We are the purchasing office of a state emergency service. Our crews carry water, tools and medical stores over the last kilometre on foot, often where it isn't safe, and we want a four-wheel, battery-electric cargo robot, driven by radio, to do it.

1. Quantity and price: 300 a year by open tender, at no more than EUR 12,000 each, delivered.
2. Load: 150 kg, also as one crate on a 600 x 400 mm base. The loading surface is no higher than 600 mm.
3. Long loads: the same 150 kg, spread over 1,200 x 450 mm, must lie level. Changing over needs no tools.
4. Driving, fully loaded: at least 6 km/h on the level, up a 25 % slope, and turning on the spot on dry asphalt.
5. Running time: 3 hours on a charge. Our chargers serve 48 V batteries.
6. Transport: our trailer bay is 1,350 mm wide, 1,600 mm long and 1,400 mm high. Empty mass is at most 250 kg.
7. Ground clearance: at least 180 mm.
8. Radio and view: control and video each use an upright antenna, 24 mm across and 550 mm long, with an N connector. Their axes must be at least 150 mm apart. The operator sees ahead and behind over a load 300 mm high.
9. Safety: emergency stops at the rear and at one side, one of them free whatever is carried. A lost radio link must stop the robot and hold it on the slope of item 4.
10. Recovery: a dead robot is towed with its load on, without tools.
11. Weather: rain, mud, hosing down (IP65) and days of 35 °C.
12. Repair: our garages change battery and motors with hand tools.

# The design

## What the tender asks of the wheels

I budget 245 kg empty, so 395 kg loaded, or 3,875 N.

- **Slope of 25 %:** 0.24 of the weight, plus 0.05 for rolling, is about 1,130 N.
- **Turning on the spot:** the tyres scrub sideways. With a wheelbase of 730 mm and a track of 1,030 mm, the driving share of the grip is 365/√(365² + 515²) = 0.578.
- **A hard knock:** half the loaded weight on one wheel, doubled by a bump, is 3,875 N.

The deck must be under 600 mm and the floor over 180 mm. So a shallow hull hangs between four 640 mm tractor wheels instead of lying above them. These wheels are a stock item, which helps the price.

| Choice | Taken | Rejected, and why |
|---|---|---|
| Steering | Left and right sides at different speeds | Steered front wheels can't turn on the spot |
| Drive | One motor a side, chains to both wheels | Four wheel motors need four controllers, and can't pass torque to the wheel that grips |
| Motors | Side by side | In line they need 2 x 340 = 680 mm between mounting faces 412 mm apart; the robot grows to about 1,465 mm, over the trailer's 1,350 |
| Wheelbase | 730 mm | 960 mm fills the trailer, but turning at a grip of 1.1 needs 245 N m per gearbox, over the 215 available |
| Battery | Lithium iron phosphate, 26 kg | Lead-acid at 35 Wh/kg weighs 82 kg and takes the robot to 301 kg |
| Long bed | Slides forward, then unfolds | Unfolding alone puts the bed's middle 359 mm behind the robot's, almost over the rear axle |
| Antennas | Beside the mast | On the camera head they reach 865 + 550 = 1,415 mm, over the 1,400 limit |

## Torque for a robot that scrubs its tyres

Each side has a 1.5 kW, 48 V motor with a 25:1 planetary gearbox. Chains from 13 to 26 teeth double that to 50:1. At 3,000 rpm the wheels turn at 60 rpm, which is 7.2 km/h.

| Per gearbox | Needed | Available |
|---|---|---|
| 25 % slope | 1,130 x 0.32 / (4 x 0.95) = 95 N m | 108 N m steady |
| Turning, grip 0.8 | 0.8 x 1,938 x 0.578 x 0.32 / (2 x 0.95) = 151 N m | 215 N m peak |
| Turning, grip 1.1 | 208 N m | 215 N m peak |

Turning on asphalt is therefore short duty, guarded by a thermistor in the winding.

One chain may carry a whole side's peak: 215 N m / 33.2 mm = 6.5 kN, a factor of 3.4 on a 10B chain's 22 kN. That is against breaking; its fatigue is still to be worked out. The gearbox shaft shouldn't carry that overhung, so a 6205 bearing in a bridge on four sleeves holds its outer end. An idler hung on two jack screws tensions each chain by lifting its lower run.

The spring brakes hold 4 N m at each motor: 2 x 4 x 50 / 0.32 = 1,250 N, against 940 N on the slope. The 310 N left over stops the loaded robot from 2 m/s downhill in 395 x 2² / (2 x 310) = 2.5 m.

## Wheel loads into 3 mm sheet

The knock of 3,875 N acts 150 mm outside a 6207 bearing. A flange bearing on the inner wall, 167 mm further in, takes the other end. The 6207 sees 3,875 x 317/167 = 7.4 kN, against a static rating of about 15 kN. In the middle of it the 35 mm axle bends at 3,875 x 150 / 4,209 = 138 MPa. Turning at a grip of 1.1 pushes each tyre sideways with 869 N; with the weight that makes 424 N m at the bearing, less than the knock's 581 N m, but it reverses with every turn of the wheel. The collar's corner beside the 6207 is drawn sharp: it must get a radius, and a fatigue sum before release. I use 42CrMo4, which also lets the seal's track be induction hardened.

Welded sheet can't locate a bearing and a seal accurately. Both sit in a turned carrier, bored in one chucking. Its spigot fits an 8 mm doubler behind the side plate. The inner bearing lets the axle slide, so hull tolerance doesn't load the pair.

## A bed that doubles its length over the axles

Folded, the mesh deck is 664 x 645 mm at 505 mm. Three 10 x 20 mm flats on edge carry a crate. With the crate's 400 mm side along them, each takes 490 N: 490 x (585 - 200)/4 / 578 mm³ = 82 MPa at a rod hole, taken as simply supported. S355 leaves a factor of 4.3.

For long loads the operator pulls a plunger, draws the bed 350 mm forward until it locks, and turns the deck over to the rear. The open bed runs from 675 mm ahead of the middle to 693 mm behind it. Between the frame's edges 1,348 x 530 mm is level. Hooks keep the deck shut until the bed has moved. With the plunger held out, the bed slides off and frees the lid.

## Keeping water out and heat moving

One closed hull is both frame and enclosure. The pack, with its handles, ends 3 mm under the lid, and that sets the hull's depth of 195 mm. An aluminium lid on foam closes a 592 x 710 mm hatch with 20 screws. Two fans drive air from the chain cases over the motors, so heat leaves through the side plates. The controllers stand on an 8 mm aluminium spreader on the floor.

Power runs in 16 mm² cable from the pack through a 150 A fuse, isolator and contactor to two 80 A controllers. Both stop buttons and a watchdog relay lie in series with the contactor's coil and the brake coils. Antenna, camera and stop cables run down inside the mast and through a rubber seal. Two pull handles at the rear free the brakes by Bowden cable for towing.

## Making 300 a year without press tools

At this number a press tool or casting pattern has few parts to pay for it. Sheet-metal parts are laser-cut, and most of the rest is turned or sawn from stock.

| Pieces | Material | Process |
|---|---|---|
| Tub, inner walls, top plate | S235, 3 and 4 mm | Laser, weld, powder coat; tub and walls also folded |
| Side plates | S355, 3 mm | Laser, weld, powder coat |
| Axles | 42CrMo4 | Turn, mill, harden, grind |
| Hubs; seal carriers | C45; S355 | Turn, drill; hubs also broached |
| Motor plates; bearing bridges | S235, 10 mm; 6061-T6, 15 mm | Laser, then bore in one set-up |
| Bed and rails | S235 and S355 tube, wire, flat | Saw or laser, weld, powder coat |
| Lid, shelf, electronics box | 5052-H32 | Laser; box also folded |
| Lid gasket | Closed-cell EPDM foam | Die-cut |
| Mast, camera head | S235 tube | Saw, drill, weld |

Wheels, gearmotors, bearings, seals, chains, sprockets, battery and motor controllers are bought.

## Building it and getting back in

1. Weld and coat the hull, then fit the end-face fittings, all but the isolator.
2. Build each axle in its carrier on the bench and slide it in from outside, through its sprocket.
3. Hang the idlers, then fit the power parts and fans.
4. Lower each gearmotor, with its sprocket and bridge, into a notch in its wall. Thread the chains.
5. Fit shelf, electronics, mast and battery. Close the lid.
6. Bolt on the runners, slide in the bed and mount the wheels.

Battery and motors come back out through the hatch.

## Check against the tender

| Need | Verdict |
|---|---|
| Price EUR 12,000 | Not costed: parts, labour and delivery must be priced before the bid. Served by two motors instead of four, stock wheels and chains, and no press tools |
| 150 kg, crate, 600 mm high | Met at rest: 505 mm, 82 MPa. Turned lengthwise and 112 mm off-centre, the crate spans two flats. If they alone carried it, the outer one would see 0.75 x 1,471 x 585/8 / 578 = 140 MPa, and 280 MPa in a bump of 2 g. Flats 6 mm thick would save 1.1 kg, but at 232 MPa they would pass yield above 1.5 g. Bumps are to be tested |
| Long load 1,200 x 450 mm | Met: 1,348 x 530 mm. With the load at the front edge, 435 N acts 178 mm ahead of the last glides in the runners: 435 x 178 / (2 x 583 mm³) = 66 MPa in the S355 side bars |
| 6 km/h | Met: 7.2 km/h |
| 25 % slope | Torque met: 95 of 108 N m steady. How long the closed hull can take that heat at 35 °C must be worked out, then tested |
| Turning on asphalt | Met at a grip of 0.8, at peak torque only, for short spells. At 1.1 just 3 % is left, so the loaded robot must be tried on dry asphalt |
| 3 hours at 48 V | To be tested: 2.88 kWh allows a mean of 960 W. Whether the buyer's chargers suit a lithium iron phosphate pack and this socket has yet to be asked |
| Trailer bay | Met: about 1,197 wide, 1,370 long, 1,224 high |
| 250 kg | 246 kg by estimate, 1 kg over my budget and only 4 kg to spare; to be weighed with the dampers |
| Clearance 180 mm | Met: 212 mm under the drain plugs |
| Antennas 150 mm apart | Met: 170 mm |
| View over 300 mm | Met: lenses 338 mm above the folded deck |
| Stops, holding | Buttons met: rear and mast; the mast's stays free with the bed open. Stopping and holding on the slope are to be tested: by the sum, the brakes have 310 N to spare |
| Towing | Met at walking pace: two eyes, two release handles. At 7.2 km/h the motors already spin at 3,000 rpm |
| IP65, 35 °C | To be tested |
| Repair by hand tools | Met for battery and motors |

Trade-offs, and what stays open:

- The closed hull can't shed the motors' full rating for ever. The thermistors then cut the current. On a slope the controller board must set the spring brakes before the torque gets too low to hold the robot.
- With all 150 kg on the rear leaf, the front wheels lift at an estimated 0.5 g, or 1,940 N, so that load needs a gentle start. Brakes of 8 N m would give 2,500 N, or 0.65 g, and the motors' peak is no less. With 4 N m, and the drive's losses helping, the brakes reach 1,250 / (0.90 x 0.95) = 1,460 N, or 0.38 g. The controller board, whose software isn't in the model yet, must cap the motors' joint thrust at 1,400 N, driving or braking: 0.36 g, and still above the climb's 1,130 N. Turning on the spot keeps its peak torque, as the two sides' thrusts cancel there.
- The deck has no stay and is led over by hand. It must get dampers that work to both sides, sized for its weight, so that a deck let go sinks slowly.
- Reaching the battery means drawing off the bed and undoing 20 screws, so it is charged in place.

The model that follows has no dampers yet, and room for them is still to be found: at the hinges only 37 mm is free between bed and folded deck. Before release they must be fitted, and the robot tried with the rear leaf full, with a crate over bumps and on the slope.

design.py (build123d, millimetres) builds the pieces and their assembly, and ends with product, the parts list, where each made piece names the folder of its shop programs. Its other words: bodies: what moves as one, the first standing still; joins: how the copies of a body hold; joints: a tree, each at 0 in the pose drawn; after: joints that move first; holds_by: the pair that keeps a setting, or hand, or load; stops: copies that meet at the end of a range; couples: gears, screws, belts and cables; rolls: how it runs on the floor; cables: drawn only; order: each copy with the way it comes from, and how far; show: about six seconds of the product at work; comes_out: pulls right out; along: threaded on before the wire is fixed; carries: the load of its use; yearly: how many are made in a year; spec: the ratings, loads, sizes and flows of such a product; drives: what moves each axis; tools: tool points with their payload; unit: two parts of one bought reducer or screw. Part 1 of 4:

FILE: design.py
"""Four-wheel skid-steer cargo robot: welded hull, two chain drives, sliding fold-out mesh bed, camera and radio mast.

x runs along the axles (+x is the left side), -y is the front, z is up. The right drive is the left one turned half round.
"""
import functools
import math

from build123d import *


# ---- Stance
WHEELBASE, TRACK = 730, 1030
TYRE_D, TYRE_W = 640, 165
AXLE_Y, AXLE_Z = WHEELBASE / 2, TYRE_D / 2
PAYLOAD_KG = 150

# ---- Hull
HULL_X, FLOOR_Z, TOP_Z = 360, 215, 410  # half width, underside, top
SHEET, BEND_R = 3, 4
EDGE_BREAK = 0.3  # chamfer on the cut edges that a hand meets: side plates, top plate, hatch, lid and deck bearers
SIDE_X, FLOOR_TOP, EAVE_Z = HULL_X - SHEET, FLOOR_Z + SHEET, TOP_Z - SHEET  # inner faces
NOSE = [(400, FLOOR_Z), (450, 255), (478, 350), (450, EAVE_Z)]  # outer corners (y, z); the rear end repeats the front
EAVE_Y = 452  # the top plate stands a little proud of both ends
SOCKET_X, LAMP_X, ISOLATOR_X, LEAD_X = -265, -205, -155, -30  # along the front face
SOCKET_D, LAMP_D, ISOLATOR_D, ISOLATOR_SCREWS, GLAND_D, GLAND_L = 20, 8, 24, 66, 12, 13
LEAD_LOOP = [(-20, -515, 420), (-2, -545, 420), (13, -568, 390), (23, -578, 345), (24, -579, 320)]  # the accessory lead hangs loose
PANEL_PLAY = 0.5  # round the fittings in their holes
STOP_X, STOP_D, STOP_TRAVEL, VENT_X = 0, 22, 5, -100  # along the rear face
RELEASE_X, RELEASE_TRAVEL, RELEASE_DEEP = 160, 22, 40  # a pull handle on the rear face frees each brake for towing
EDGE_BAR_X, EDGE_BAR_Y, EDGE_BAR = 270, -443, (6, 45)  # two short round bars on the top plate's front edge
DRAIN_X, WELD_NUT_HOLE = 290, 13  # one drain in each chain case
WINDOW_X, WINDOW_Y, WINDOW_R = 296, (-305, 405), 20  # hatch between the runners, free once the bed is drawn out
LID_RIM, LID_T, LID_COLUMNS, LID_ROWS = 22, 3, 5, 7  # 20 screws in the middle of the rim
GASKET_T, LID_SPACER = 3, (6.4, 12, 2)  # the lid clamps on a washer at each screw, which leaves the foam squeezed by a third
SPACER_HOLE = 11.5  # the foam grips the washers, so they come off with the lid
THIN_GASKET_T, SQUEEZED = 1, 0.85  # flat EPDM is squeezed by 15 %
LID_Z = TOP_Z + LID_SPACER[2]
WALL_X, WALL_T, WALL_R = 220, 4, 5  # inner bearing wall: outer face
WALL_TOP, LEDGE_W, LEDGE_Y = 394, 40, 298  # its folded ledge
CLIP_SCREW_X, CLIPS_Y, CLIP_LEGS, STOP_CABLE, CHARGE_CABLE = 188, (40, 125), 1.8, 5, 8  # P-clips on the left and the right ledge
LOW_CLIP_Y = 235  # one more under each ledge keeps the stop cable clear of the rear axle
WALL_CORNER = [(432, WALL_TOP - WALL_T - WALL_R), (480, 345)]  # cut back for the cables from the front face
NOTCH_W, NOTCH_Z, NOTCH_R = 96, 248, 10  # each drive is lowered into a notch of its wall
FAN_Y, FAN, FAN_BORE, FAN_SCREWS = 82, (120, 38), 115, 105  # a fan on each wall faces the other side's motor
AIR_HOLE, AIR_HOLES_Y = 60, (-182, 182)  # the warm air goes back through these, to cool along the side plates
PLATE_T, DOUBLER_D, DOUBLER_T, AXLE_HOLE = 6, 128, 8, 62  # a ring inside the side plate; room for the locknut's socket in the inner wall
CHANNEL_W, CHANNEL_H = 60, 30  # floor channel between the inner walls
EYE_X, EYE_BASE, EYE_OUT, EYE_R, EYE_HOLE = 218, 70, 32, 24, 24  # tow eyes on the rear end
CLEAR = {3: 3.4, 4: 4.5, 5: 5.5, 6: 6.6, 8: 9, 10: 11, 12: 13.5, 16: 17.5}  # clearance holes by screw
COARSE = {3: 0.5, 4: 0.7, 5: 0.8, 6: 1, 8: 1.25, 10: 1.5, 12: 1.75, 16: 2}  # thread pitches
CLINCH = {3: (4.2, 6.3, 1.5), 4: (5.4, 7.9, 2), 5: (6.4, 8.7, 2), 6: (8.7, 11, 4)}  # self-clinching nuts: hole, body, height
BLIND = {6: (7.8, 12.2)}  # their closed kind, for the hull's skin: thread, length
BONDED_SEAL = (8.7, 14, 1)  # under the heads of the screws that pass the skin

# ---- Axles
# Each is located by a 6207 in its seal carrier and floats in a UCF206 on the inner wall, so the hull's welding tolerance loads neither.
UNIT_SIDE, UNIT_BOLTS, UNIT_BOLT, UNIT_FLANGE, UNIT_H, UNIT_MID = 108, 83, 10, 14, 31, 18
RING_D, RING_FROM, RING_TO, GRUB_IN = 39.7, 2.1, 40.2, 5  # the unit's inner ring, from the flange's back
INNER_UNIT_X = WALL_X - WALL_T
JOURNAL_D, SEAT_D, COLLAR_D, FIT, TIGHT = 30, 35, 45, 0.02, 0.01  # journal and seats are h7, the 6207's seat is k5
DOG_D, DOG_GROOVE = 4, (4.2, 2.2, 16)  # a dog-point grub screw turns the ring and lets it slide: the groove's width, depth and length
NUT_PITCH, NUT_H, RELIEF_D, RELIEF_W = 1.5, 11.3, 32.6, 4  # GUK locknut M35 x 1.5
AXLE_FROM, THREAD_FROM, SEAT_FROM, COLLAR_FROM, COLLAR_TO, AXLE_TO = 174, 217, 234.5, 373.5, 470, 528  # along x
END_THREAD, END_DEPTH, END_DRILL = 12, 30, 36  # the hub's end bolt
KEY_W, KEY_H, KEY_DEPTH, HUB_KEYWAY = 10, 8, 5, 20.8  # DIN 6885 key 10 x 8
HUB_KEY_L, SPROCKET_KEY_L, SPROCKET_KEY_X = 50, 45, 260
SPACER_D, SPACER_BORE, EDGE = 45, 35.2, 0.5  # EDGE: chamfer on spacers and bores
BEARING_D, BEARING_W, BEARING_RING = 72, 17, 47  # 6207-2RS
CIRCLIP_T, GROOVE_D, GROOVE_W = 2.5, 75, 2.65  # DIN 472 for a bore of 72
SEAL_D, SEAL_W, SEAL_X, SEAL_LEAD = 62, 8, 383, math.tan(math.radians(20))  # shaft seal 45 x 62 x 8, its air side, and the slope of its lead-ins
SEAL_TRACK = (375, 395)  # this stretch of the collar is induction hardened
CARRIER_D, CARRIER_T, CARRIER_PCD, CARRIER_SCREW, CARRIER_BOLTS = 120, 10, 102, 8, 6  # the flange
SPIGOT_D, SPIGOT_PLAY, CARRIER_NOSE, CARRIER_BORE, CARD_T = 85, 0.05, 82, 48, 0.5  # the spigot sits in the doubler; a card gasket doesn't settle under the load
CARRIER_FROM, CARRIER_X, CARRIER_TO = SIDE_X - DOUBLER_T, HULL_X + CARD_T, 386  # inner end, back of the flange, outer end
BEARING_X = COLLAR_FROM - BEARING_W

# ---- Hubs and wheels
HUB_D, HUB_L, HUB_BOSS, CHAMFER = 150, 60, 60, 1  # the boss is the rim's pilot
FLANGE_FROM, FLANGE_T = 25, 10  # from the hub's inner end
STUDS, STUD_PCD, STUD_HOLE = 4, 114.3, 13  # wheel standard 4 x 114.3, M12 x 1.5
HUB_FACE_X = COLLAR_TO + FLANGE_FROM + FLANGE_T
CAP_D, CAP_T = 50, 10  # washer under the end bolt
BEAD_R, RIM_W, RIM_R, RIM_T, DISC_T = 152.5, 127, 167, 3, 4  # rim 5J x 12
LUGS = 16  # on each half of the tread
# Sections of a lug from its nose to the shoulder: across the tread, degrees round, radius of top and root, width of top and root.
LUG_ROWS = [(-5, 0, 320, 296, 32, 41), (18, 3.3, 319, 295, 26, 39), (42, 7, 315, 286, 20, 35), (64, 10.2, 308, 266, 18, 34), (82.5, 12.4, 297, 238, 18, 38)]
TREAD_TURNS = (0, 9, 4, 16)
STUD_TURNS = (72, 30, 20, 45)

# ---- Drives: 25:1 gearbox and 2:1 chains of size 10B-1
MOTOR_Y, GEAR_RATIO = -64, 25
GEARBOX_D, GEARBOX_L, ADAPTER_L, MOTOR_D, MOTOR_L, BRAKE_D, BRAKE_L = 115, 125, 15, 110, 155, 103, 45
PILOT_D, GEARBOX_PCD, SHAFT_D, SHAFT_L, SHAFT_STEP, DRIVE_KEY_L, DRIVE_KEY_AT = 80, 100, 25, 90, 5, 56, 37
LEADS_AT, LEADS_UP, LEADS_ACROSS = 246, 64, (-18, -6, 6, 18)  # where three phases and the Hall cable leave the motor's terminal box
LEVER_R, LEVER_SWING, CABLE_STOP_Y = 62, 20, 42  # the brake's release lever, and the stop for its cable's sheath
MOTOR_PLATE, MOTOR_PLATE_T, MOTOR_PLATE_R = (152, 140), 10, 12
MOTOR_BOLTS, MOTOR_BOLT, GEARBOX_BOLT = (128, 96), 10, 8
GEARBOX_X = INNER_UNIT_X - MOTOR_PLATE_T
# One chain may take the whole peak torque, 6.5 kN of pull, so a 6205 in a bridge on four sleeves carries the shaft's end.
BRIDGE, BRIDGE_T, BRIDGE_X, BRIDGE_BOLTS, BRIDGE_BOLT, SLEEVE_D = (76, 140), 15, 282, (48, 116), 10, 20
END_BEARING_D, END_BEARING_RING, END_WASHER, SHAFT_THREAD = 52, (33.6, 34.2), (9, 32, 4), (8, 19)
PITCH, ROLLER_D, TOOTH_W, CHAIN_GAP = 15.875, 10.16, 9.1, 24
DRIVE_TEETH, AXLE_TEETH, IDLER_TEETH = 13, 26, 13
SPROCKET_X, SPROCKET_L = 257, 56  # midway between the chains; the axle sprocket's hub
SPACER_L = BEARING_X - SPROCKET_X - SPROCKET_L / 2
DRIVE_SPACER = (25.2, 32, 8)  # bore, outside, length
IDLER_Y = 235
# The short and the long chain: the way from motor to axle along y, plane, links, the idler's distance from the motor.
CHAINS = [(way, SPROCKET_X + way * CHAIN_GAP / 2, links, IDLER_Y - way * MOTOR_Y) for way, links in ((-1, 58), (1, 74))]
# Each idler lifts its chain's lower run. Its pin hangs on two jack screws, which take the chain's 5 kN and take up two pitches of wear.
IDLER_W, IDLER_RING, IDLER_PIN, IDLER_PIN_L, IDLER_SLOT_W, IDLER_SLOT_Z = 25, 28, 20, 86, 20.5, (256, 312)
JACK_SCREW, JACK_L, JACK_GAP, JACK_BRIDGE = 8, 150, 34, (114, 44, 8)
JACKS = [(JACK_GAP * way - CHAIN_GAP) / 2 for way in (-1, 1)]  # the short chain's, from SPROCKET_X; pin and bridge turn round for the long one
SPANNER_NOTCH = (32, 10)  # in the cheek's top, beside the jack screw's lock nut
CHEEK_X, CHEEK_Y = 2 * SPROCKET_X - WALL_X, (-30, 24)  # the cheek guides the pin's outer end; y from the pin: its leg and its free edge

# ---- Battery, 48 V 60 Ah
BATTERY, BATTERY_Y = (300, 260, 167), 260
HANDLES_Y, HANDLE_L, HANDLE_H, HANDLE_WELL = (235, 335), 130, 22, 14
TRAY_T, TRAY_H, TRAY_PLAY, TRAY_RIM = 2, 30, 3, 20
SHIELD_H, SHIELD_PAD = 165, (280, 130, TRAY_PLAY)  # the tray's front wall, lined with foam, keeps the motor's heat off the pack
BAR_Y, BAR_W, BAR_H, BAR_L, BAR_SCREW_X = (190, 280), 36, 14, 416, 193
PAD, PAD_R = (280, 28, 10), 4  # foam, squeezed by 30 %
BATTERY_TOP = FLOOR_TOP + TRAY_T + BATTERY[2]
BATTERY_PORTS_Y, PLUS_X, MINUS_X, CHARGE_X, DATA_X = 150, -105, 120, -138, 60

# ---- Front bay: power parts on a heat spreader, the electronics box on a shelf above
SPREADER_X, SPREADER_Y, SPREADER_T, SPREADER_SCREW, PLATE_R = 178, (-385, -140), 8, 5, 8
SPREADER_TOP, FOOT_T = FLOOR_TOP + SPREADER_T, 4.5
PILLAR_X, PILLARS_Y, PILLAR_H, FLOOR_STUD = 165, (-272, -155), 100, 6  # the pillars stand on self-clinching studs
SHELF_Y, SHELF_T, SHELF_WINDOW, SHELF_Z = (-292, -143), 3, (176, 76, 15), SPREADER_TOP + PILLAR_H
CONTROLLER_X, CONTROLLER_Y, CONTROLLER, CONTROLLER_SCREWS = 90, -335, (170, 95, 50), (156, 76)
TERMINAL_PITCH, TERMINAL_Y, BOSS_H, POST_DEPTH, LUG_T, LUG_L = 28, 30, 3, 13, 2, 30
CONTACTOR_AT, CONTACTOR_H, CONTACTOR_SCREWS, CONTACTOR_POSTS = (0, -185), 58, 70, 28
CONVERTER_AT, CONVERTER_H, CONVERTER_SCREWS = (-105, -205), 32, 88
RESISTOR_AT, RESISTOR_SCREWS = (78, -205), 62
FUSE_AT, FUSE_H, FUSE_SCREWS, FUSE_POSTS = (-138, -220), 16, 84, 50.8
BOX_AT, BOX, BOX_T, BOX_POSTS, MOUNT_H = (15, -220), (250, 130, 50), 2, (226, 106), 15
BOX_Z, STANDOFF_H, GROMMET_Z, GROMMET_HOLE = SHELF_Z + SHELF_T + MOUNT_H, 10, 16, 8
BOARD_X, BOARD, BOARD_SCREWS, BOARD_HOLE = 45, (140, 84, 1.6), (130, 74), 3.2  # x from the middle of the box, as all that follow
RADIO_X, VIDEO_X, MODULE_L, MODULE_SCREWS = -93, -51, 76, [(-6.5, -34), (6.5, 34)]  # each screw stands between two sockets
VIDEO_PORTS = (VIDEO_X - 13, VIDEO_X, VIDEO_X + 13)  # front camera, antenna, rear camera
THERMAL_PAD = (40, 50, 10)  # leads the video unit's heat into the box's floor, squeezed by 20 %
REAR_PORTS = {"coil": -7, "supply": 11, "left brake": 29, "right brake": 59, "stop": 80, "battery": 96}
FRONT_PORTS = {"lamp": -5, "lead": 13, "left controller": 35, "right controller": 75}
MODULE_PORTS = {"radio": (-15, -14), "video": (-15, 4)}  # upright sockets on the board

# ---- Rack: on each side a runner, a guide and a rail, welded as one
RUNNER_X, RUNNER, RUNNER_Y = 335, (30, 15, 2), (-333, 393)
RUNNER_TOP, RUNNER_OUT = TOP_Z + RUNNER[1], RUNNER_X + RUNNER[0] / 2
RACK_BOLT_X, RACK_BOLT_PITCH, HEAD_HOLE = 331, 320, 15  # the screws' heads pass the runner's top and bear on its bottom
RUNNER_DRAIN = (10, 6)  # a notch in the runner's cap lets out the rain that enters there
GUIDE = (15, 30, 3)  # an angle whose flange holds the glides down
GUIDE_TOP = RUNNER_TOP + GUIDE[1]
RAIL_TUBE, RAIL_Y, RAIL_Z = (15, 15, 1.5), (-250, 295), (413, 640)
RAIL_WIRES, RAIL_CROSS_D, RAIL_CROSS_Z = 10, 5, (465, 528)
RAIL_X = RUNNER_OUT + RAIL_TUBE[0] / 2

# ---- Lower frame. It slides forward before the deck opens, so that the open bed lies centred over the axles, and right out for service
SMALL_TUBE, PLUG_HEAD, BED_TRAVEL = (20, 20, 1.5), 5, 350
GLIDE_WALL, GLIDE_L, GLIDE_GRIP, SLIDE_PLAY = 3, 16, 0.08, 1
BASE_X, BASE_Y = 285, (-325, 390)
BASE_Z = RUNNER_TOP + GLIDE_WALL + SMALL_TUBE[1] / 2
BASE_TOP = BASE_Z + SMALL_TUBE[1] / 2
STUB_END, TIES_Y = RUNNER_OUT - GUIDE[2] - SLIDE_PLAY - GLIDE_WALL, (-315, 30, 380)  # three stubs on each side carry the glides
STUB_L = STUB_END - BASE_X
WIRE_D, WIRE_PITCH, BASE_WIRES, WIRE_SINK = 4, 50, 11, 3  # the wires' middles lie WIRE_SINK under the frame's top
SET_DOWN = 0.04  # crossed wires are resistance welded and sink 0.5 into each other; drawn just touching
BASE_ROD, DECK_ROD_D, RODS_Y = (15, 15, 2), 10, [-170 + 115 * k for k in range(5)]  # the lower frame's rods are tubes
VENT_D = 3  # closed bars are vented for welding
LOCK_Y, LOCK_THREAD, LOCK_PIN, LOCK_TRAVEL, LOCK_BODY = 0, 16, 10, 8, 26  # an index plunger in the left guide locks the frame at both ends
LOCK_T, LOCK_EDGE, LOCK_NOTCH = 5, 345, (10.3, 8)  # its pin rides on a bar from one notch to the other
HOME_NOTCH_W = 12.5  # wider where the frame stands against the runner caps, so that the pin drops in whatever coats and welds add
LOCK_PLATE_FROM, LOCK_BAR_X = (292, -16), 320

# ---- Upper deck. It folds out over the rear; both its faces are mesh, and the one that then lies on top is level with the lower frame
DECK_TUBE, DECK_X, DECK_Y, DECK_TOP = (20, 40, 1.5), 332, (-283, 362), 505
DECK_Z, MESH_Z = DECK_TOP - DECK_TUBE[1], DECK_TOP - SMALL_TUBE[1] / 2  # underside of the frame, middle of the mesh
BEARERS_X, BEARER_T, DECK_WIRES, ROD_HOLE = (-150, 0, 150), 10, 13, 10.2  # three of the wires are flats on edge, through which the rods pass
REST_L = DECK_Z - BASE_TOP - PLUG_HEAD  # two capped posts carry the folded deck's front bar
KEEPER_Y, KEEPER_W, KEEPER_TOE = 5, 13, 7  # hooks under the guides keep the deck shut until the bed is drawn forward
HINGE_Y, HINGE_Z, HINGE_R = TIES_Y[2], (MESH_Z + BASE_Z) / 2, 12
HINGE_X, HINGE_PLAY = DECK_X - DECK_TUBE[0] - PLATE_T / 2, 1  # each lug turns between two posts
HINGE_PIN, HINGE_SHOULDER, HINGE_HOLE = 10, 20, 10.3  # shoulder screw 10 x 20, M8

# ---- Mast, on the right side
MAST_TUBE, MAST_Y, MAST_Z = (40, 40, 2), 88, (305, 825)
FOOT, FOOT_Z, FOOT_BOLTS = (110, 106, 12), 350, 80
FOOT_X = -HULL_X - THIN_GASKET_T * SQUEEZED - PLATE_T  # its outer face
MAST_X = FOOT_X - MAST_TUBE[0] / 2
DUCT_D, DUCT_Z, MAST_GLANDS_Z = 24, 378, (660, 625)  # cable ways
FOOT_DUCT, DUCT_CABLES = 28, 11  # the foot clears the cable seal in the side plate: four cables on a square and one in its middle
MAST_STOP_Z, MAST_STOP_DEEP = 730, 18  # a second stop button, on the mast's rear face, stays free whatever the bed carries
WEEP_D, WEEP_Z = 5, 322  # lets out the rain that passes the cameras
HEAD_TUBE, HEAD_Y, VISOR_ANGLE = (40, 60, 2), (12, 223), 58
HEAD_X, HEAD_Z = MAST_X + (HEAD_TUBE[1] - MAST_TUBE[0]) / 2, MAST_Z[1] + HEAD_TUBE[0] / 2
CAMERA, CAMERA_FACES_Y, CAMERA_SCREWS, CAMERA_SCREW_IN = (54, 34, 35), (9, 185), 30, 19
ARM_Z, ANTENNA_GAP = 755, 170
CRADLE, CRADLE_L, CLAMP_GAP, BAND_W, BAND_T = (20, 12, 2), 80, 53, 9, 0.7
ANTENNA_D, ANTENNA_Z, ANTENNA_CAP, FERRULE_L = 24, (672, 1224), (30, 28), 14
CRADLE_X = MAST_X - MAST_TUBE[0] / 2 - SMALL_TUBE[0]  # the back of the cradles
ANTENNA_OUT = CRADLE[1] + math.sqrt((ANTENNA_D / 2) ** 2 - (CRADLE[0] / 2 - CRADLE[2]) ** 2)  # it lies on both lips

UP = (Align.CENTER, Align.CENTER, Align.MIN)
DOWN = (Align.CENTER, Align.CENTER, Align.MAX)
FLIP = Rot(180, 0, 0)


# ---- Layout helpers
def mean(pair):
    return (pair[0] + pair[1]) / 2


def span(pair):
    return pair[1] - pair[0]


def grid(width, height, x=0, y=0):
    """The four corners of a hole pattern."""
    return [(x + i * width / 2, y + j * height / 2) for i in (-1, 1) for j in (-1, 1)]


def circle(pcd, count=4, start=0):
    return [(pcd / 2 * math.cos(a), pcd / 2 * math.sin(a)) for a in (math.radians(start + 360 * k / count) for k in range(count))]


def row(pitch, count, middle=0):
    return [middle + pitch * (k - (count - 1) / 2) for k in range(count)]


def across(x, y, z, way=1):
    """A place whose z points along the axles (way: to +x or to -x) and whose y points up."""
    return Location(Plane((x, y, z), x_dir=(0, way, 0), z_dir=(way, 0, 0)))


def nose_face(k, way):
    """The middle of the face between corners k and k + 1 of the front (-1) or rear (1) end: z outward, y up the slope."""
    (y0, z0), (y1, z1) = NOSE[k : k + 2]
    return Location(Plane((0, way * (y0 + y1) / 2, (z0 + z1) / 2), x_dir=(-way, 0, 0), z_dir=(0, way * (z1 - z0), y0 - y1)))


FRONT_FACE, REAR_FACE = nose_face(2, -1), nose_face(2, 1)
TUB_LINE = [(-y, z) for y, z in NOSE[::-1]] + NOSE
LID_SIZE = (2 * (WINDOW_X + LID_RIM), span(WINDOW_Y) + 2 * LID_RIM)
LID_SCREWS = [
    (x, y)
    for i, x in enumerate(row((LID_SIZE[0] - LID_RIM) / (LID_COLUMNS - 1), LID_COLUMNS))
    for j, y in enumerate(row((LID_SIZE[1] - LID_RIM) / (LID_ROWS - 1), LID_ROWS, mean(WINDOW_Y)))
    if i in (0, LID_COLUMNS - 1) or j in (0, LID_ROWS - 1)
]
CARRIER_HOLES = circle(CARRIER_PCD, CARRIER_BOLTS)
RACK_BOLTS = [(way * RACK_BOLT_X, y) for way in (1, -1) for y in row(RACK_BOLT_PITCH, 3, mean(RUNNER_Y))]
PILLARS = [(way * PILLAR_X, y) for way in (1, -1) for y in PILLARS_Y]
SPREADER_SCREWS = [
    *[p for way in (1, -1) for p in grid(*CONTROLLER_SCREWS, way * CONTROLLER_X, CONTROLLER_Y)],
    *[(x, CONTACTOR_AT[1]) for x in row(CONTACTOR_SCREWS, 2, CONTACTOR_AT[0])],
    *[(CONVERTER_AT[0], y) for y in row(CONVERTER_SCREWS, 2, CONVERTER_AT[1])],
    *[(RESISTOR_AT[0], y) for y in row(RESISTOR_SCREWS, 2, RESISTOR_AT[1])],
]
HOLDER_SCREWS = [(FUSE_AT[0], y) for y in row(FUSE_SCREWS, 2, FUSE_AT[1])]
BOX_STANDOFFS = grid(*BOARD_SCREWS, BOARD_X) + [(x + u, v) for x in (RADIO_X, VIDEO_X) for u, v in MODULE_SCREWS]
GROMMETS = [(x, 1) for x in (RADIO_X, *VIDEO_PORTS, *REAR_PORTS.values())] + [(x, -1) for x in FRONT_PORTS.values()]


# ---- The run of a chain: round the drive sprocket, over the idler, round the axle sprocket; y points down
def pitch_radius(teeth):
    return PITCH / 2 / math.sin(math.pi / teeth)


def chain_legs(reach, idler_at):
    """For each wheel: centre, radius (negative outside the loop), teeth, heading on arrival, wrap, straight run that follows."""
    wheels = [(Vector(0, 0), 1, DRIVE_TEETH), (Vector(*idler_at), -1, IDLER_TEETH), (Vector(reach, 0), 1, AXLE_TEETH)]
    wheels = [(centre, way * pitch_radius(teeth), teeth) for centre, way, teeth in wheels]
    runs = []
    for (a, ra, _), (b, rb, _) in zip(wheels, wheels[1:] + wheels[:1]):
        lean = math.asin((ra - rb) / (b - a).length)
        runs.append((math.atan2((b - a).Y, (b - a).X) - lean, (b - a).length * math.cos(lean)))
    return [(c, r, n, runs[k - 1][0], (runs[k - 1][0] - runs[k][0]) * math.copysign(1, r) % math.tau, runs[k][1]) for k, (c, r, n) in enumerate(wheels)]


@functools.cache
def chain_run(k):
    """Chain k, x from motor to axle: its pins, the idler's depth under the axles that makes it taut, and a roller's angle on each wheel."""
    way, _, links, idler_x = CHAINS[k]
    reach, low, high = AXLE_Y - way * MOTOR_Y, 0, 75
    for _ in range(40):
        depth = (low + high) / 2
        legs = chain_legs(reach, (idler_x, depth))
        length = sum(wrap * n / math.tau + run / PITCH for _, _, n, _, wrap, run in legs)
        low, high = (depth, high) if length > links else (low, depth)
    pins, seats = [], []
    s = legs[0][3] % math.tau * DRIVE_TEETH / math.tau % 1  # a gap of the drive sprocket points straight down
    for centre, r, n, heading, wrap, run in legs:
        way_round, on_wheel = math.copysign(1, r), wrap * n / math.tau
        spoke = lambda turned: Vector(0, r).rotate(Axis.Z, math.degrees(heading - way_round * turned))
        seats.append(math.degrees(math.atan2(spoke(s * math.tau / n).Y, spoke(s * math.tau / n).X)))
        while s < on_wheel + run / PITCH:
            along = Vector(PITCH, 0).rotate(Axis.Z, math.degrees(heading - way_round * wrap))
            pins.append(centre + (spoke(s * math.tau / n) if s < on_wheel else spoke(wrap) + along * (s - on_wheel)))
            s += 1
        s -= on_wheel + run / PITCH
    return pins, depth, seats


# ---- Modelling helpers
def holes(points, d):
    """Round holes in the sketch that is being drawn."""
    with Locations(*points):
        Circle(d / 2, mode=Mode.SUBTRACT)


def rods(points, d, height, align=UP, mode=Mode.ADD):
    """Upright cylinders on, or holes in, the piece that is being built."""
    with Locations(*points):
        Cylinder(d / 2, height, align=align, mode=mode)


def hexagon(flats, z, height, mode=Mode.ADD):
    """A hexagonal prism on, or socket in, the piece that is being built."""
    with BuildSketch(Plane.XY.offset(z)) as outline:
        RegularPolygon(flats / 2, 6, major_radius=False)
    extrude(outline.sketch, amount=height, mode=mode)


def lead_in(piece, d):
    """Chamfers the top edge of the bore d in the piece that is being built."""
    rims = [edge for edge in piece.edges().filter_by(GeomType.CIRCLE) if math.isclose(2 * edge.radius, d)]
    chamfer(max(rims, key=lambda edge: edge.center().Z), EDGE)


def turned(profile):
    """A solid of revolution about z through the corners (radius, z)."""
    with BuildPart() as piece:
        with BuildSketch(Plane.XZ):
            with BuildLine():
                Polyline(*profile, close=True)
            make_face()
        revolve(axis=Axis.Z)
    return piece.part


def bent_strip(corners, t, r):
    """The section of a sheet whose outside runs anticlockwise through the corners."""
    with BuildSketch() as section:
        with BuildLine():
            FilletPolyline(*corners, radius=r + t)
            offset(amount=t, side=Side.LEFT)
        make_face()
    return section.sketch


def channel(width, height, length, t, r):
    """A folded channel along x, its back on z = 0."""
    with BuildPart() as piece:
        with BuildSketch(Plane.YZ):
            with Locations((0, height)):
                RectangleRounded(width, 2 * height, r + t)
                RectangleRounded(width - 2 * t, 2 * (height - t), r, mode=Mode.SUBTRACT)
                Rectangle(width, height, align=(Align.CENTER, Align.MIN), mode=Mode.SUBTRACT)
        extrude(amount=length / 2, both=True)
    return piece.part


def tray(length, width, height, t):
    """A folded tray on z = 0, bent at a radius of t; its four sides stop short of the corners."""
    flat_x, flat_y = length - 4 * t, width - 4 * t
    with BuildPart() as piece:
        add(channel(width, height, flat_x - 2 * t, t, t))
        add(channel(length, height, flat_y - 2 * t, t, t), rotation=(0, 0, 90))
    return piece.part


def box_tube(size, length, start=0, end=0):
    """Rectangular tube from x = 0 to length on its axis; a positive mitre moves the +y side toward +x."""
    w, h, wall = size
    with BuildPart() as tube:
        with BuildSketch(Plane.YZ.offset(-w)):
            RectangleRounded(w, h, 2 * wall)
            RectangleRounded(w - 2 * wall, h - 2 * wall, wall, mode=Mode.SUBTRACT)
        extrude(amount=length + 2 * w)
        for x, mitre, keep in ((0, start, Keep.TOP), (length, end, Keep.BOTTOM)):
            split(bisect_by=Plane((x, 0, 0), z_dir=Vector(1, 0, 0).rotate(Axis.Z, -mitre)), keep=keep)
    return tube.part


def frame_bar(size, outside):
    """One mitred side of a frame, with a vent in its underside."""
    with BuildPart() as bar:
        add(box_tube(size, outside - size[0], -45, 45))
        rods([((outside - size[0]) / 2, 0, 0)], VENT_D, size[1], DOWN, Mode.SUBTRACT)
    return bar.part


def wire(d, length):
    with BuildPart() as piece:
        Cylinder(d / 2, length, align=UP)
    return piece.part


# ---- Hull
def make_tub():
    """Floor and both ends, folded from one sheet."""
    with BuildPart() as tub:
        with BuildSketch(Plane.YZ):
            add(bent_strip(TUB_LINE, SHEET, BEND_R))
        extrude(amount=SIDE_X, both=True)
        with BuildSketch(Plane(FRONT_FACE)):
            for x, d in ((SOCKET_X, SOCKET_D), (LAMP_X, LAMP_D), (ISOLATOR_X, ISOLATOR_D), (LEAD_X, GLAND_D)):
                with Locations((x, 0)):
                    Circle((d + PANEL_PLAY) / 2)
            with Locations(*[(x, 0) for x in row(ISOLATOR_SCREWS, 2, ISOLATOR_X)]):
                Circle(CLEAR[5] / 2)
        with BuildSketch(Plane(REAR_FACE)):
            for x, d in ((STOP_X, STOP_D), (VENT_X, GLAND_D), (-RELEASE_X, GLAND_D), (RELEASE_X, GLAND_D)):
                with Locations((x, 0)):
                    Circle((d + PANEL_PLAY) / 2)
        with BuildSketch(Plane.XY.offset(FLOOR_TOP)):
            with Locations((-DRAIN_X, 0), (DRAIN_X, 0)):
                Circle(WELD_NUT_HOLE / 2)
            with Locations(*PILLARS):
                Circle(FLOOR_STUD / 2)
        extrude(amount=-SHEET, mode=Mode.SUBTRACT)
    return tub.part


def hull_outline():
    """The hull from the side, with its origin on the ground."""
    with BuildSketch() as outline:
        with BuildLine():
            FilletPolyline(*TUB_LINE, radius=BEND_R + SHEET)
            Line(TUB_LINE[-1], TUB_LINE[0])
        make_face()
    return outline.sketch


def side_plate(mast):
    with BuildPart() as plate:
        with BuildSketch():
            add(hull_outline())
            for y in (-AXLE_Y, AXLE_Y):
                holes([(y, AXLE_Z)], SPIGOT_D + 2 * EDGE)
                holes([(y + u, AXLE_Z + v) for u, v in CARRIER_HOLES], CLEAR[CARRIER_SCREW])
            if mast:
                holes(grid(FOOT_BOLTS, FOOT_BOLTS, MAST_Y, FOOT_Z), CLEAR[8])
                holes([(MAST_Y, DUCT_Z)], DUCT_D)
        extrude(amount=SHEET)
    return plate.part


def make_left_side_plate():
    return side_plate(mast=False)


def make_right_side_plate():
    return side_plate(mast=True)


def make_doubler():
    with BuildPart() as doubler:
        with BuildSketch():
            Circle(DOUBLER_D / 2)
            holes([(0, 0)], SPIGOT_D)  # H8, for the seal carrier's spigot
            holes(CARRIER_HOLES, CARRIER_SCREW)  # tapped
        extrude(amount=DOUBLER_T)
        lead_in(doubler, SPIGOT_D)
    return doubler.part


def make_inner_wall():
    """Carries the inner bearings, the motor plate, both idlers and a fan. x is the robot's y, y its z; z = 0 is the face toward the middle bay."""
    (corner_y, web_top), (crease_y, crease_z) = WALL_CORNER
    ends = [-LEDGE_Y, *row(MOTOR_PLATE[0] + 2 * WALL_T, 2, MOTOR_Y), LEDGE_Y]
    with BuildPart() as wall:
        with BuildSketch():
            add(hull_outline())
            offset(amount=-SHEET)
            Polygon((-crease_y, 0), (crease_y, 0), (crease_y, crease_z), (corner_y, web_top), (-corner_y, web_top), (-crease_y, crease_z), align=None, mode=Mode.INTERSECT)
            for y in (-AXLE_Y, AXLE_Y):
                holes([(y, AXLE_Z)], AXLE_HOLE)
                holes(grid(UNIT_BOLTS, UNIT_BOLTS, y, AXLE_Z), CLEAR[UNIT_BOLT])
            with Locations((MOTOR_Y, NOTCH_Z)):
                RectangleRounded(NOTCH_W, TOP_Z - NOTCH_Z, NOTCH_R, align=(Align.CENTER, Align.MIN), mode=Mode.SUBTRACT)
            holes(grid(*MOTOR_BOLTS, MOTOR_Y, AXLE_Z), CLEAR[MOTOR_BOLT])
            with Locations(*[(way * IDLER_Y, mean(IDLER_SLOT_Z)) for way in (-1, 1)]):
                SlotCenterToCenter(span(IDLER_SLOT_Z), IDLER_SLOT_W, rotation=90, mode=Mode.SUBTRACT)
            holes([(FAN_Y, AXLE_Z)], FAN_BORE)
            holes(grid(FAN_SCREWS, FAN_SCREWS, FAN_Y, AXLE_Z), CLINCH[4][0])
            holes([(y, AXLE_Z) for y in AIR_HOLES_Y], AIR_HOLE)
        extrude(amount=WALL_T)
        for start, end in zip(ends[0::2], ends[1::2]):
            with BuildSketch(Plane.YZ.offset(start)):
                add(bent_strip([(WALL_TOP, WALL_T - LEDGE_W), (WALL_TOP, WALL_T), (web_top - WALL_T, WALL_T)], WALL_T, WALL_R))
            extrude(amount=end - start, dir=(1, 0, 0))
        with Locations(*[Location((way * y, WALL_TOP, BAR_SCREW_X - INNER_UNIT_X), (90, 0, 0)) for way in (-1, 1) for y in BAR_Y]):
            Cylinder(CLINCH[6][0] / 2, WALL_T, align=UP, mode=Mode.SUBTRACT)
        with Locations(*[Location((y, WALL_TOP, CLIP_SCREW_X - INNER_UNIT_X), (90, 0, 0)) for y in (*CLIPS_Y, -LOW_CLIP_Y, LOW_CLIP_Y)]):
            Cylinder(CLINCH[5][0] / 2, WALL_T, align=UP, mode=Mode.SUBTRACT)
    return wall.part


def make_idler_cheek():
    """An angle on floor and side plate, welded with a dummy pin through both slots. Its axes are the inner wall's."""
    with BuildPart() as cheek:
        with BuildSketch(Plane.XZ.offset(-WALL_TOP)):
            add(bent_strip([(CHEEK_Y[0], SIDE_X - CHEEK_X), (CHEEK_Y[0], 0), (CHEEK_Y[1], 0)], SHEET, BEND_R))
        extrude(amount=WALL_TOP - FLOOR_TOP, dir=(0, -1, 0))
        with BuildSketch():
            with Locations((0, mean(IDLER_SLOT_Z))):
                SlotCenterToCenter(span(IDLER_SLOT_Z), IDLER_SLOT_W, rotation=90)
            with Locations((0, WALL_TOP)):
                RectangleRounded(SPANNER_NOTCH[0], 2 * SPANNER_NOTCH[1], BEND_R)
        extrude(amount=SHEET, mode=Mode.SUBTRACT)
    return cheek.part


def make_idler_bridge():
    """Welded across the ledge and the cheek; the jack screws hang from it."""
    with BuildPart() as bridge:
        with BuildSketch():
            RectangleRounded(*JACK_BRIDGE[:2], BEND_R)
            holes([(x, 0) for x in JACKS], CLEAR[JACK_SCREW])
        extrude(amount=JACK_BRIDGE[2])
    return bridge.part


def make_idler_pin():
    """Centred on z = 0; the jack screws run along x."""
    with BuildPart() as pin:
        Cylinder(IDLER_PIN / 2, IDLER_PIN_L)
        with Locations(*[(0, 0, z) for z in JACKS]):
            Cylinder(JACK_SCREW / 2, 2 * IDLER_PIN, rotation=(0, 90, 0), mode=Mode.SUBTRACT)  # tapped
    return pin.part


def make_floor_channel():
    return channel(CHANNEL_W, CHANNEL_H, 2 * INNER_UNIT_X, SHEET, BEND_R)


def make_battery_tray():
    grow = 2 * (TRAY_PLAY + TRAY_T)
    with BuildPart() as frame:
        add(tray(BATTERY[0] + grow, BATTERY[1] + grow, TRAY_H, TRAY_T))
        with Locations((0, (TRAY_T - BATTERY[1] - grow) / 2, TRAY_H)):
            Box(BATTERY[0] + grow - 6 * TRAY_T, TRAY_T, SHIELD_H - TRAY_H, align=UP)
        with BuildSketch():
            RectangleRounded(BATTERY[0] - 2 * TRAY_RIM, BATTERY[1] - 2 * TRAY_RIM, TRAY_RIM)  # the window's edge is welded to the floor
        extrude(amount=TRAY_T, mode=Mode.SUBTRACT)
    return frame.part


def make_top_plate():
    with BuildPart() as plate:
        with BuildSketch():
            RectangleRounded(2 * HULL_X, 2 * EAVE_Y, SHEET)
            with Locations((0, mean(WINDOW_Y))):
                RectangleRounded(2 * WINDOW_X, span(WINDOW_Y), WINDOW_R, mode=Mode.SUBTRACT)
            holes(LID_SCREWS, CLINCH[6][0])
            holes(RACK_BOLTS, CLEAR[8])
        extrude(amount=SHEET)
    return plate.part


def make_edge_bar():
    return wire(*EDGE_BAR)


def make_tow_eye():
    with BuildPart() as eye:
        with BuildSketch():
            Polygon((-EYE_BASE / 2, 0), (EYE_BASE / 2, 0), (EYE_R, EYE_OUT), (-EYE_R, EYE_OUT), align=None)
            with Locations((0, EYE_OUT)):
                Circle(EYE_R)
            holes([(0, EYE_OUT)], EYE_HOLE)
        extrude(amount=PLATE_T)
    return eye.part


def lid_sheet(t, hole, window):
    with BuildPart() as sheet:
        with BuildSketch():
            with Locations((0, mean(WINDOW_Y))):
                RectangleRounded(*LID_SIZE, LID_RIM / 2)
                if window:
                    RectangleRounded(2 * WINDOW_X, span(WINDOW_Y), WINDOW_R, mode=Mode.SUBTRACT)
            holes(LID_SCREWS, hole)
        extrude(amount=t)
    return sheet.part


def make_lid():
    return lid_sheet(LID_T, CLEAR[6], window=False)


def make_lid_gasket():
    return lid_sheet(GASKET_T, SPACER_HOLE, window=True)


# ---- Axle line
HUB_KEY_X = mean((COLLAR_TO, AXLE_TO))


def axle_profile():
    """Corners (radius, z) from the inner end to the outer; z = 0 is the inner end."""
    journal, nut, relief, seat, tight, collar = (d / 2 for d in (JOURNAL_D - FIT, SEAT_D, RELIEF_D, SEAT_D - FIT, SEAT_D + TIGHT, COLLAR_D))
    corners = [
        (journal - CHAMFER, AXLE_FROM), (journal, AXLE_FROM + CHAMFER), (journal, THREAD_FROM),
        (nut - CHAMFER, THREAD_FROM), (nut, THREAD_FROM + CHAMFER), (nut, SEAT_FROM - RELIEF_W), (relief, SEAT_FROM - RELIEF_W), (relief, SEAT_FROM),
        (seat, SEAT_FROM), (seat, BEARING_X), (tight, BEARING_X), (tight, COLLAR_FROM),
        (collar - CHAMFER, COLLAR_FROM), (collar, COLLAR_FROM + CHAMFER / SEAL_LEAD), (collar, COLLAR_TO - EDGE), (collar - EDGE, COLLAR_TO),
        (seat, COLLAR_TO), (seat, AXLE_TO - CHAMFER), (seat - CHAMFER, AXLE_TO),
    ]
    return [(r, x - AXLE_FROM) for r, x in corners]


def make_axle():
    length, core = AXLE_TO - AXLE_FROM, END_THREAD - COARSE[END_THREAD]
    with BuildPart() as axle:
        add(turned([(0, 0), *axle_profile(), (0, length)]))
        rods([(0, 0, length)], END_THREAD, END_DEPTH, DOWN, Mode.SUBTRACT)
        rods([(0, 0, length)], core, END_DRILL, DOWN, Mode.SUBTRACT)
        with BuildSketch(Plane((SEAT_D / 2 - KEY_DEPTH, 0, -AXLE_FROM), x_dir=(0, 0, 1), z_dir=(1, 0, 0))):
            with Locations((HUB_KEY_X, 0)):
                SlotOverall(HUB_KEY_L, KEY_W)
            with Locations((SPROCKET_KEY_X, 0)):
                SlotOverall(SPROCKET_KEY_L, KEY_W)
        with BuildSketch(Plane((JOURNAL_D / 2 - DOG_GROOVE[1], 0, 0), x_dir=(0, 0, 1), z_dir=(1, 0, 0))):
            SlotOverall(2 * DOG_GROOVE[2], DOG_GROOVE[0])
        extrude(amount=KEY_H, mode=Mode.SUBTRACT)
    return axle.part


def sleeve(bore, d, length):
    """A turned ring with all four edges chamfered."""
    with BuildPart() as ring:
        Cylinder(d / 2, length, align=UP)
        Cylinder(bore / 2, length, align=UP, mode=Mode.SUBTRACT)
        chamfer(ring.edges().filter_by(GeomType.CIRCLE), EDGE)
    return ring.part


def make_axle_spacer():
    return sleeve(SPACER_BORE, SPACER_D, SPACER_L)


def carrier_profile():
    """Corners (radius, z) of the outside and of the bore, each from the inner end, z = 0, to the outer."""
    spigot, rim, nose, bearing, seal, bore = (d / 2 for d in (SPIGOT_D - SPIGOT_PLAY, CARRIER_D, CARRIER_NOSE, BEARING_D, SEAL_D, CARRIER_BORE))
    front, lead = CARRIER_X + CARRIER_T, SEAL_LEAD * CHAMFER
    outside = [(spigot - CHAMFER, CARRIER_FROM), (spigot, CARRIER_FROM + CHAMFER), (spigot, CARRIER_X), (rim - EDGE, CARRIER_X), (rim, CARRIER_X + EDGE),
               (rim, front - EDGE), (rim - EDGE, front), (nose, front), (nose, CARRIER_TO - CHAMFER), (nose - CHAMFER, CARRIER_TO)]
    inside = [(bearing + lead, CARRIER_FROM), (bearing, CARRIER_FROM + CHAMFER), (bearing, COLLAR_FROM), (seal + lead, COLLAR_FROM), (seal, COLLAR_FROM + CHAMFER),
              (seal, SEAL_X), (bore, SEAL_X), (bore, CARRIER_TO)]
    return [[(r, x - CARRIER_FROM) for r, x in side] for side in (outside, inside)]


def make_seal_carrier():
    """The seats of bearing and seal are bored in one chucking, so the seal runs true on the axle."""
    outside, inside = carrier_profile()
    with BuildPart() as carrier:
        add(turned(outside + inside[::-1]))
        rods([(0, 0, BEARING_X - CARRIER_FROM)], GROOVE_D, GROOVE_W, DOWN, Mode.SUBTRACT)
        rods([(x, y, CARRIER_X - CARRIER_FROM) for x, y in CARRIER_HOLES], CLEAR[CARRIER_SCREW], CARRIER_T, mode=Mode.SUBTRACT)
    return carrier.part


def make_carrier_gasket():
    with BuildPart() as gasket:
        with BuildSketch():
            Circle(CARRIER_D / 2)
            holes([(0, 0)], SPIGOT_D + EDGE)
            holes(CARRIER_HOLES, CLEAR[CARRIER_SCREW])
        extrude(amount=CARD_T)
    return gasket.part


def hub_profile():
    """Corners (radius, z) of the outside, from the inner end to the outer."""
    boss, rim, face = HUB_BOSS / 2, HUB_D / 2, FLANGE_FROM + FLANGE_T
    return [(boss - CHAMFER, 0), (boss, CHAMFER), (boss, FLANGE_FROM), (rim - CHAMFER, FLANGE_FROM), (rim, FLANGE_FROM + CHAMFER),
            (rim, face - CHAMFER), (rim - CHAMFER, face), (boss, face), (boss, HUB_L - CHAMFER), (boss - CHAMFER, HUB_L)]


def make_hub():
    bore = SEAT_D / 2
    with BuildPart() as hub:
        add(turned([(bore, EDGE), (bore + EDGE, 0), *hub_profile(), (bore + EDGE, HUB_L), (bore, HUB_L - EDGE)]))
        rods(circle(STUD_PCD, STUDS, 45), STUD_HOLE, HUB_L, mode=Mode.SUBTRACT)
        Box(HUB_KEYWAY, KEY_W, HUB_L, align=(Align.MIN, Align.CENTER, Align.MIN), mode=Mode.SUBTRACT)
    return hub.part


def make_hub_washer():
    with BuildPart() as washer:
        with BuildSketch():
            Circle(CAP_D / 2)
            holes([(0, 0)], CLEAR[END_THREAD])
        extrude(amount=CAP_T)
    return washer.part


def make_motor_plate():
    with BuildPart() as plate:
        with BuildSketch():
            RectangleRounded(*MOTOR_PLATE, MOTOR_PLATE_R)
            holes([(0, 0)], PILOT_D)  # H7, for the gearbox's pilot
            holes(circle(GEARBOX_PCD, start=45), CLEAR[GEARBOX_BOLT])
            holes(grid(*MOTOR_BOLTS), CLEAR[MOTOR_BOLT])
            holes(grid(*BRIDGE_BOLTS), BRIDGE_BOLT)  # tapped
        extrude(amount=MOTOR_PLATE_T)
    return plate.part


def make_bearing_bridge():
    """Its screws are tightened on the bench, once the bearing has centred it on the shaft."""
    with BuildPart() as bridge:
        with BuildSketch():
            RectangleRounded(*BRIDGE, MOTOR_PLATE_R)
            holes([(0, 0)], END_BEARING_D)  # H7 and open at both ends: the gearbox locates the shaft
            holes(grid(*BRIDGE_BOLTS), CLEAR[BRIDGE_BOLT])
        extrude(amount=BRIDGE_T)
        lead_in(bridge, END_BEARING_D)
    return bridge.part


def make_bridge_sleeve():
    with BuildPart() as tube:
        Cylinder(SLEEVE_D / 2, BRIDGE_X - INNER_UNIT_X, align=UP)
        Cylinder(CLEAR[BRIDGE_BOLT] / 2, BRIDGE_X - INNER_UNIT_X, align=UP, mode=Mode.SUBTRACT)
    return tube.part


def make_drive_spacer():
    return sleeve(*DRIVE_SPACER)


# ---- Battery bars and the front bay
def make_battery_bar():
    with BuildPart() as bar:
        add(channel(BAR_W, BAR_H, BAR_L, TRAY_T, TRAY_T))
        rods([(-BAR_SCREW_X, 0), (BAR_SCREW_X, 0)], CLEAR[6], TRAY_T, mode=Mode.SUBTRACT)
    return bar.part


def foam_pad(length, width, t):
    with BuildPart() as pad:
        with BuildSketch():
            RectangleRounded(length, width, PAD_R)
        extrude(amount=t)
    return pad.part


def make_battery_pad():
    return foam_pad(*PAD)


def make_shield_pad():
    return foam_pad(*SHIELD_PAD)


def make_heat_spreader():
    with BuildPart() as plate:
        with BuildSketch():
            with Locations((0, mean(SPREADER_Y))):
                RectangleRounded(2 * SPREADER_X, span(SPREADER_Y), PLATE_R)
            holes(PILLARS, CLEAR[FLOOR_STUD])
            holes(SPREADER_SCREWS, SPREADER_SCREW)  # tapped
        extrude(amount=SPREADER_T)
    return plate.part


def make_shelf():
    with BuildPart() as shelf:
        with BuildSketch():
            with Locations((0, mean(SHELF_Y))):
                RectangleRounded(2 * SPREADER_X, span(SHELF_Y), PLATE_R)
            with Locations(BOX_AT):
                RectangleRounded(*SHELF_WINDOW, mode=Mode.SUBTRACT)  # lets the contactor's heat rise
            holes(PILLARS, CLEAR[6])
            holes(grid(*BOX_POSTS, *BOX_AT), CLINCH[4][0])
            holes(HOLDER_SCREWS, CLINCH[5][0])
        extrude(amount=SHELF_T)
    return shelf.part


def make_electronics_box():
    with BuildPart() as box:
        add(tray(*BOX, BOX_T))
        rods(grid(*BOX_POSTS), CLEAR[4], BOX_T, mode=Mode.SUBTRACT)
        rods(BOX_STANDOFFS, CLINCH[3][0], BOX_T, mode=Mode.SUBTRACT)
        with Locations(*[Location((x, way * BOX[1] / 2, GROMMET_Z), (90, 0, 0)) for x, way in GROMMETS]):
            Cylinder(GROMMET_HOLE / 2, 2 * BOX_T, mode=Mode.SUBTRACT)
    return box.part


def make_box_lid():
    with BuildPart() as lid:
        with BuildSketch():
            RectangleRounded(*BOX[:2], 2 * BOX_T)
            holes(grid(*BOX_POSTS), CLEAR[4])
        extrude(amount=BOX_T)
    return lid.part


def make_controller_board():
    with BuildPart() as board:
        with BuildSketch():
            Rectangle(*BOARD[:2])
            holes(grid(*BOARD_SCREWS), BOARD_HOLE)
        extrude(amount=BOARD[2])
    return board.part


# ---- Rack and upper deck
BASE_INSIDE = (2 * (BASE_X - SMALL_TUBE[0]), span(BASE_Y) - 2 * SMALL_TUBE[0])
DECK_INSIDE = (2 * (DECK_X - DECK_TUBE[0]), span(DECK_Y) - sum(DECK_TUBE[:2]))  # the bar on the hinge's side lies flat

DECK_SIDE_L, HINGE_BAR = span(DECK_Y) - DECK_TUBE[0] / 2, (DECK_TUBE[1], DECK_TUBE[0], DECK_TUBE[2])
RUNNER_HOLES = [(x, RUNNER_X - RACK_BOLT_X) for x in row(RACK_BOLT_PITCH, 3, span(RUNNER_Y) / 2)]
ROD_HOLES = [y - DECK_Y[0] - DECK_TUBE[0] for y in RODS_Y]  # along a bearer
LOCK_HOLE = (RUNNER_Y[1] - LOCK_Y, GUIDE_TOP - BASE_Z, LOCK_THREAD + PANEL_PLAY)  # along the left guide, under its top, diameter
POST_L = span(RAIL_Z) - RAIL_TUBE[0] / 2
RAIL_WIRE_Z = (RAIL_CROSS_Z[0] - RAIL_CROSS_D, RAIL_Z[1] - RAIL_TUBE[0])
WIRES = {  # diameter, length
    "base wire": (WIRE_D, BASE_INSIDE[1]),
    "deck wire": (WIRE_D, DECK_INSIDE[1]),
    "deck rod": (DECK_ROD_D, DECK_INSIDE[0]),
    "rail wire": (WIRE_D, span(RAIL_WIRE_Z)),
    "rail cross wire": (RAIL_CROSS_D, span(RAIL_Y) - 2 * RAIL_TUBE[0]),
}


def make_runner():
    """+y faces the hatch."""
    with BuildPart() as runner:
        add(box_tube(RUNNER, span(RUNNER_Y)))
        rods(RUNNER_HOLES, HEAD_HOLE, RUNNER[1], UP, Mode.SUBTRACT)
        rods(RUNNER_HOLES, CLEAR[8], RUNNER[1], DOWN, Mode.SUBTRACT)
    return runner.part


def make_runner_cap():
    """Closes the runner's rear end, stops the lower frame and carries the open deck. x points outward, y up from the hull."""
    half, rest, top = RUNNER[0] / 2, RUNNER[1] + GLIDE_WALL, RUNNER[1] + GUIDE[1]
    with BuildPart() as cap:
        with BuildSketch():
            Polygon((-half, 0), (half, 0), (half, top), (half - GUIDE[0], top), (half - GUIDE[0], rest), (-half, rest), align=None)
            Rectangle(*RUNNER_DRAIN, align=(Align.CENTER, Align.MIN), mode=Mode.SUBTRACT)
            fillet(vertices(), CHAMFER)
        extrude(amount=PLATE_T)
    return cap.part


def guide(locking):
    """An angle along x, its corner on the axis: the flange points to +y, the web to +z."""
    w, h, wall = GUIDE
    with BuildPart() as angle:
        with BuildSketch(Plane.YZ):
            Polygon((0, 0), (w, 0), (w, wall), (wall, wall), (wall, h), (0, h), align=None)
        extrude(amount=span(RUNNER_Y))
        if locking:
            with Locations(Location((LOCK_HOLE[0], 0, LOCK_HOLE[1]), (-90, 0, 0))):
                Cylinder(LOCK_HOLE[2] / 2, wall, align=UP, mode=Mode.SUBTRACT)
    return angle.part


def make_left_guide():
    return guide(locking=True)


def make_right_guide():
    return guide(locking=False)


def make_stub():
    return box_tube(SMALL_TUBE, STUB_L)


def make_deck_rest():
    return box_tube(SMALL_TUBE, REST_L)


def lock_strip(x, ends, notch_y, notch_w):
    """A level strip on the left stubs, from x out to the plunger, with one notch. Its x and y are the robot's."""
    glide = SMALL_TUBE[0] + 2 * (GLIDE_WALL + EDGE)
    with BuildPart() as strip:
        with BuildSketch():
            with Locations((x, ends[0])):
                Rectangle(LOCK_EDGE - x, span(ends), align=(Align.MIN, Align.MIN))
            with Locations(*[(STUB_END + GLIDE_WALL - GLIDE_L - EDGE, y) for y in TIES_Y]):
                Rectangle(2 * GLIDE_L, glide, align=(Align.MIN, Align.CENTER), mode=Mode.SUBTRACT)
            with Locations((LOCK_EDGE, notch_y)):
                RectangleRounded(2 * LOCK_NOTCH[1], notch_w, CHAMFER, mode=Mode.SUBTRACT)
        extrude(amount=LOCK_T)
    return strip.part


def make_lock_plate():
    return lock_strip(LOCK_PLATE_FROM[0], (LOCK_PLATE_FROM[1], TIES_Y[1] - SMALL_TUBE[0] / 2), LOCK_Y, HOME_NOTCH_W)


def make_lock_bar():
    return lock_strip(LOCK_BAR_X, (TIES_Y[1] + SMALL_TUBE[0] / 2, TIES_Y[2] - SMALL_TUBE[0] / 2), LOCK_Y + BED_TRAVEL, LOCK_NOTCH[0])


def make_base_side_bar():
    return frame_bar(SMALL_TUBE, span(BASE_Y))


def make_base_end_bar():
    return frame_bar(SMALL_TUBE, 2 * BASE_X)


def make_deck_side_bar():
    return box_tube(DECK_TUBE, DECK_SIDE_L, start=45)


def make_deck_end_bar():
    return frame_bar(DECK_TUBE, 2 * DECK_X)


def make_deck_hinge_bar():
    with BuildPart() as bar:
        add(box_tube(HINGE_BAR, DECK_INSIDE[0]))
        rods([(DECK_INSIDE[0] / 2, 0, 0)], VENT_D, HINGE_BAR[1], DOWN, Mode.SUBTRACT)
    return bar.part


def make_deck_bearer():
    """x runs to the rear, y is up."""
    with BuildPart() as bearer:
        with BuildSketch():
            Rectangle(DECK_INSIDE[1], HINGE_BAR[1], align=(Align.MIN, Align.CENTER))
            holes([(x, 0) for x in ROD_HOLES], ROD_HOLE)
        extrude(amount=BEARER_T)
    return bearer.part


def make_deck_keeper():
    """Welded under the deck's side bar, which is y = 0; x points outward from the bar's middle."""
    half, toe, top = KEEPER_W / 2, STUB_END - DECK_X + DECK_TUBE[0] / 2, GUIDE_TOP - GUIDE[2] - SLIDE_PLAY - DECK_Z
    with BuildPart() as keeper:
        with BuildSketch():
            Polygon((-half, 0), (-half, top - KEEPER_TOE), (toe, top - KEEPER_TOE), (toe, top), (half, top), (half, 0), align=None)
            fillet(vertices().filter_by_position(Axis.Y, top - KEEPER_TOE, top), 2)
        extrude(amount=PLATE_T)
    return keeper.part


def make_rail_bar():
    return box_tube(RAIL_TUBE, span(RAIL_Y) - RAIL_TUBE[0], -45, 45)


def make_rail_post():
    return box_tube(RAIL_TUBE, POST_L, end=45)


def make_base_wire():
    return wire(*WIRES["base wire"])


def make_base_rod():
    return box_tube(BASE_ROD, BASE_INSIDE[0])


def make_deck_wire():
    return wire(*WIRES["deck wire"])


def make_deck_rod():
    return wire(*WIRES["deck rod"])


def make_rail_wire():
    return wire(*WIRES["rail wire"])


def make_rail_cross_wire():
    return wire(*WIRES["rail cross wire"])


def make_hinge_post():
    """Stands on the rear stub; its origin is the pivot."""
    with BuildPart() as post:
        with BuildSketch():
            Circle(SMALL_TUBE[0] / 2)
            Rectangle(SMALL_TUBE[0], HINGE_Z - BASE_TOP, align=(Align.CENTER, Align.MAX))
            holes([(0, 0)], HINGE_HOLE)
        extrude(amount=PLATE_T)
    return post.part


def make_hinge_lug():
    """Welded inside the deck's side bar and under its hinge bar; its origin is the pivot."""
    back, low, high = DECK_Y[1] - HINGE_Y, DECK_Z + 2 * DECK_TUBE[2] - HINGE_Z, DECK_TOP - HINGE_BAR[1] - HINGE_Z
    with BuildPart() as lug:
        with BuildSketch():
            Circle(HINGE_R)
            Polygon((back - HINGE_BAR[0], low), (back - HINGE_R, low), circle(2 * HINGE_R, 1, 250)[0], circle(2 * HINGE_R, 1, 70)[0], (back, high),
                    (back - HINGE_BAR[0], high), align=None)
            holes([(0, 0)], HINGE_HOLE)
        extrude(amount=PLATE_T)
    return lug.part


# ---- Mast
CAMERA_SCREWS_Y = (CAMERA_FACES_Y[0] + CAMERA_SCREW_IN, CAMERA_FACES_Y[1] - CAMERA_SCREW_IN)


def make_mast():
    """x is up, +z faces the hull, -y faces the rear."""
    with BuildPart() as mast:
        add(box_tube(MAST_TUBE, span(MAST_Z)))
        rods([(DUCT_Z - MAST_Z[0], 0)], DUCT_D, MAST_TUBE[1], mode=Mode.SUBTRACT)
        with Locations(*[Location((z - MAST_Z[0], 0, 0), (90, 0, 0)) for z in MAST_GLANDS_Z]):
            Cylinder(WELD_NUT_HOLE / 2, MAST_TUBE[0], align=UP, mode=Mode.SUBTRACT)
        with Locations(Location((WEEP_Z - MAST_Z[0], 0, 0), (90, 0, 0))):
            Cylinder(WEEP_D / 2, MAST_TUBE[0], align=UP, mode=Mode.SUBTRACT)
        with Locations(Location((MAST_STOP_Z - MAST_Z[0], 0, 0), (90, 0, 0))):
            Cylinder((STOP_D + PANEL_PLAY) / 2, MAST_TUBE[0], align=UP, mode=Mode.SUBTRACT)
    return mast.part
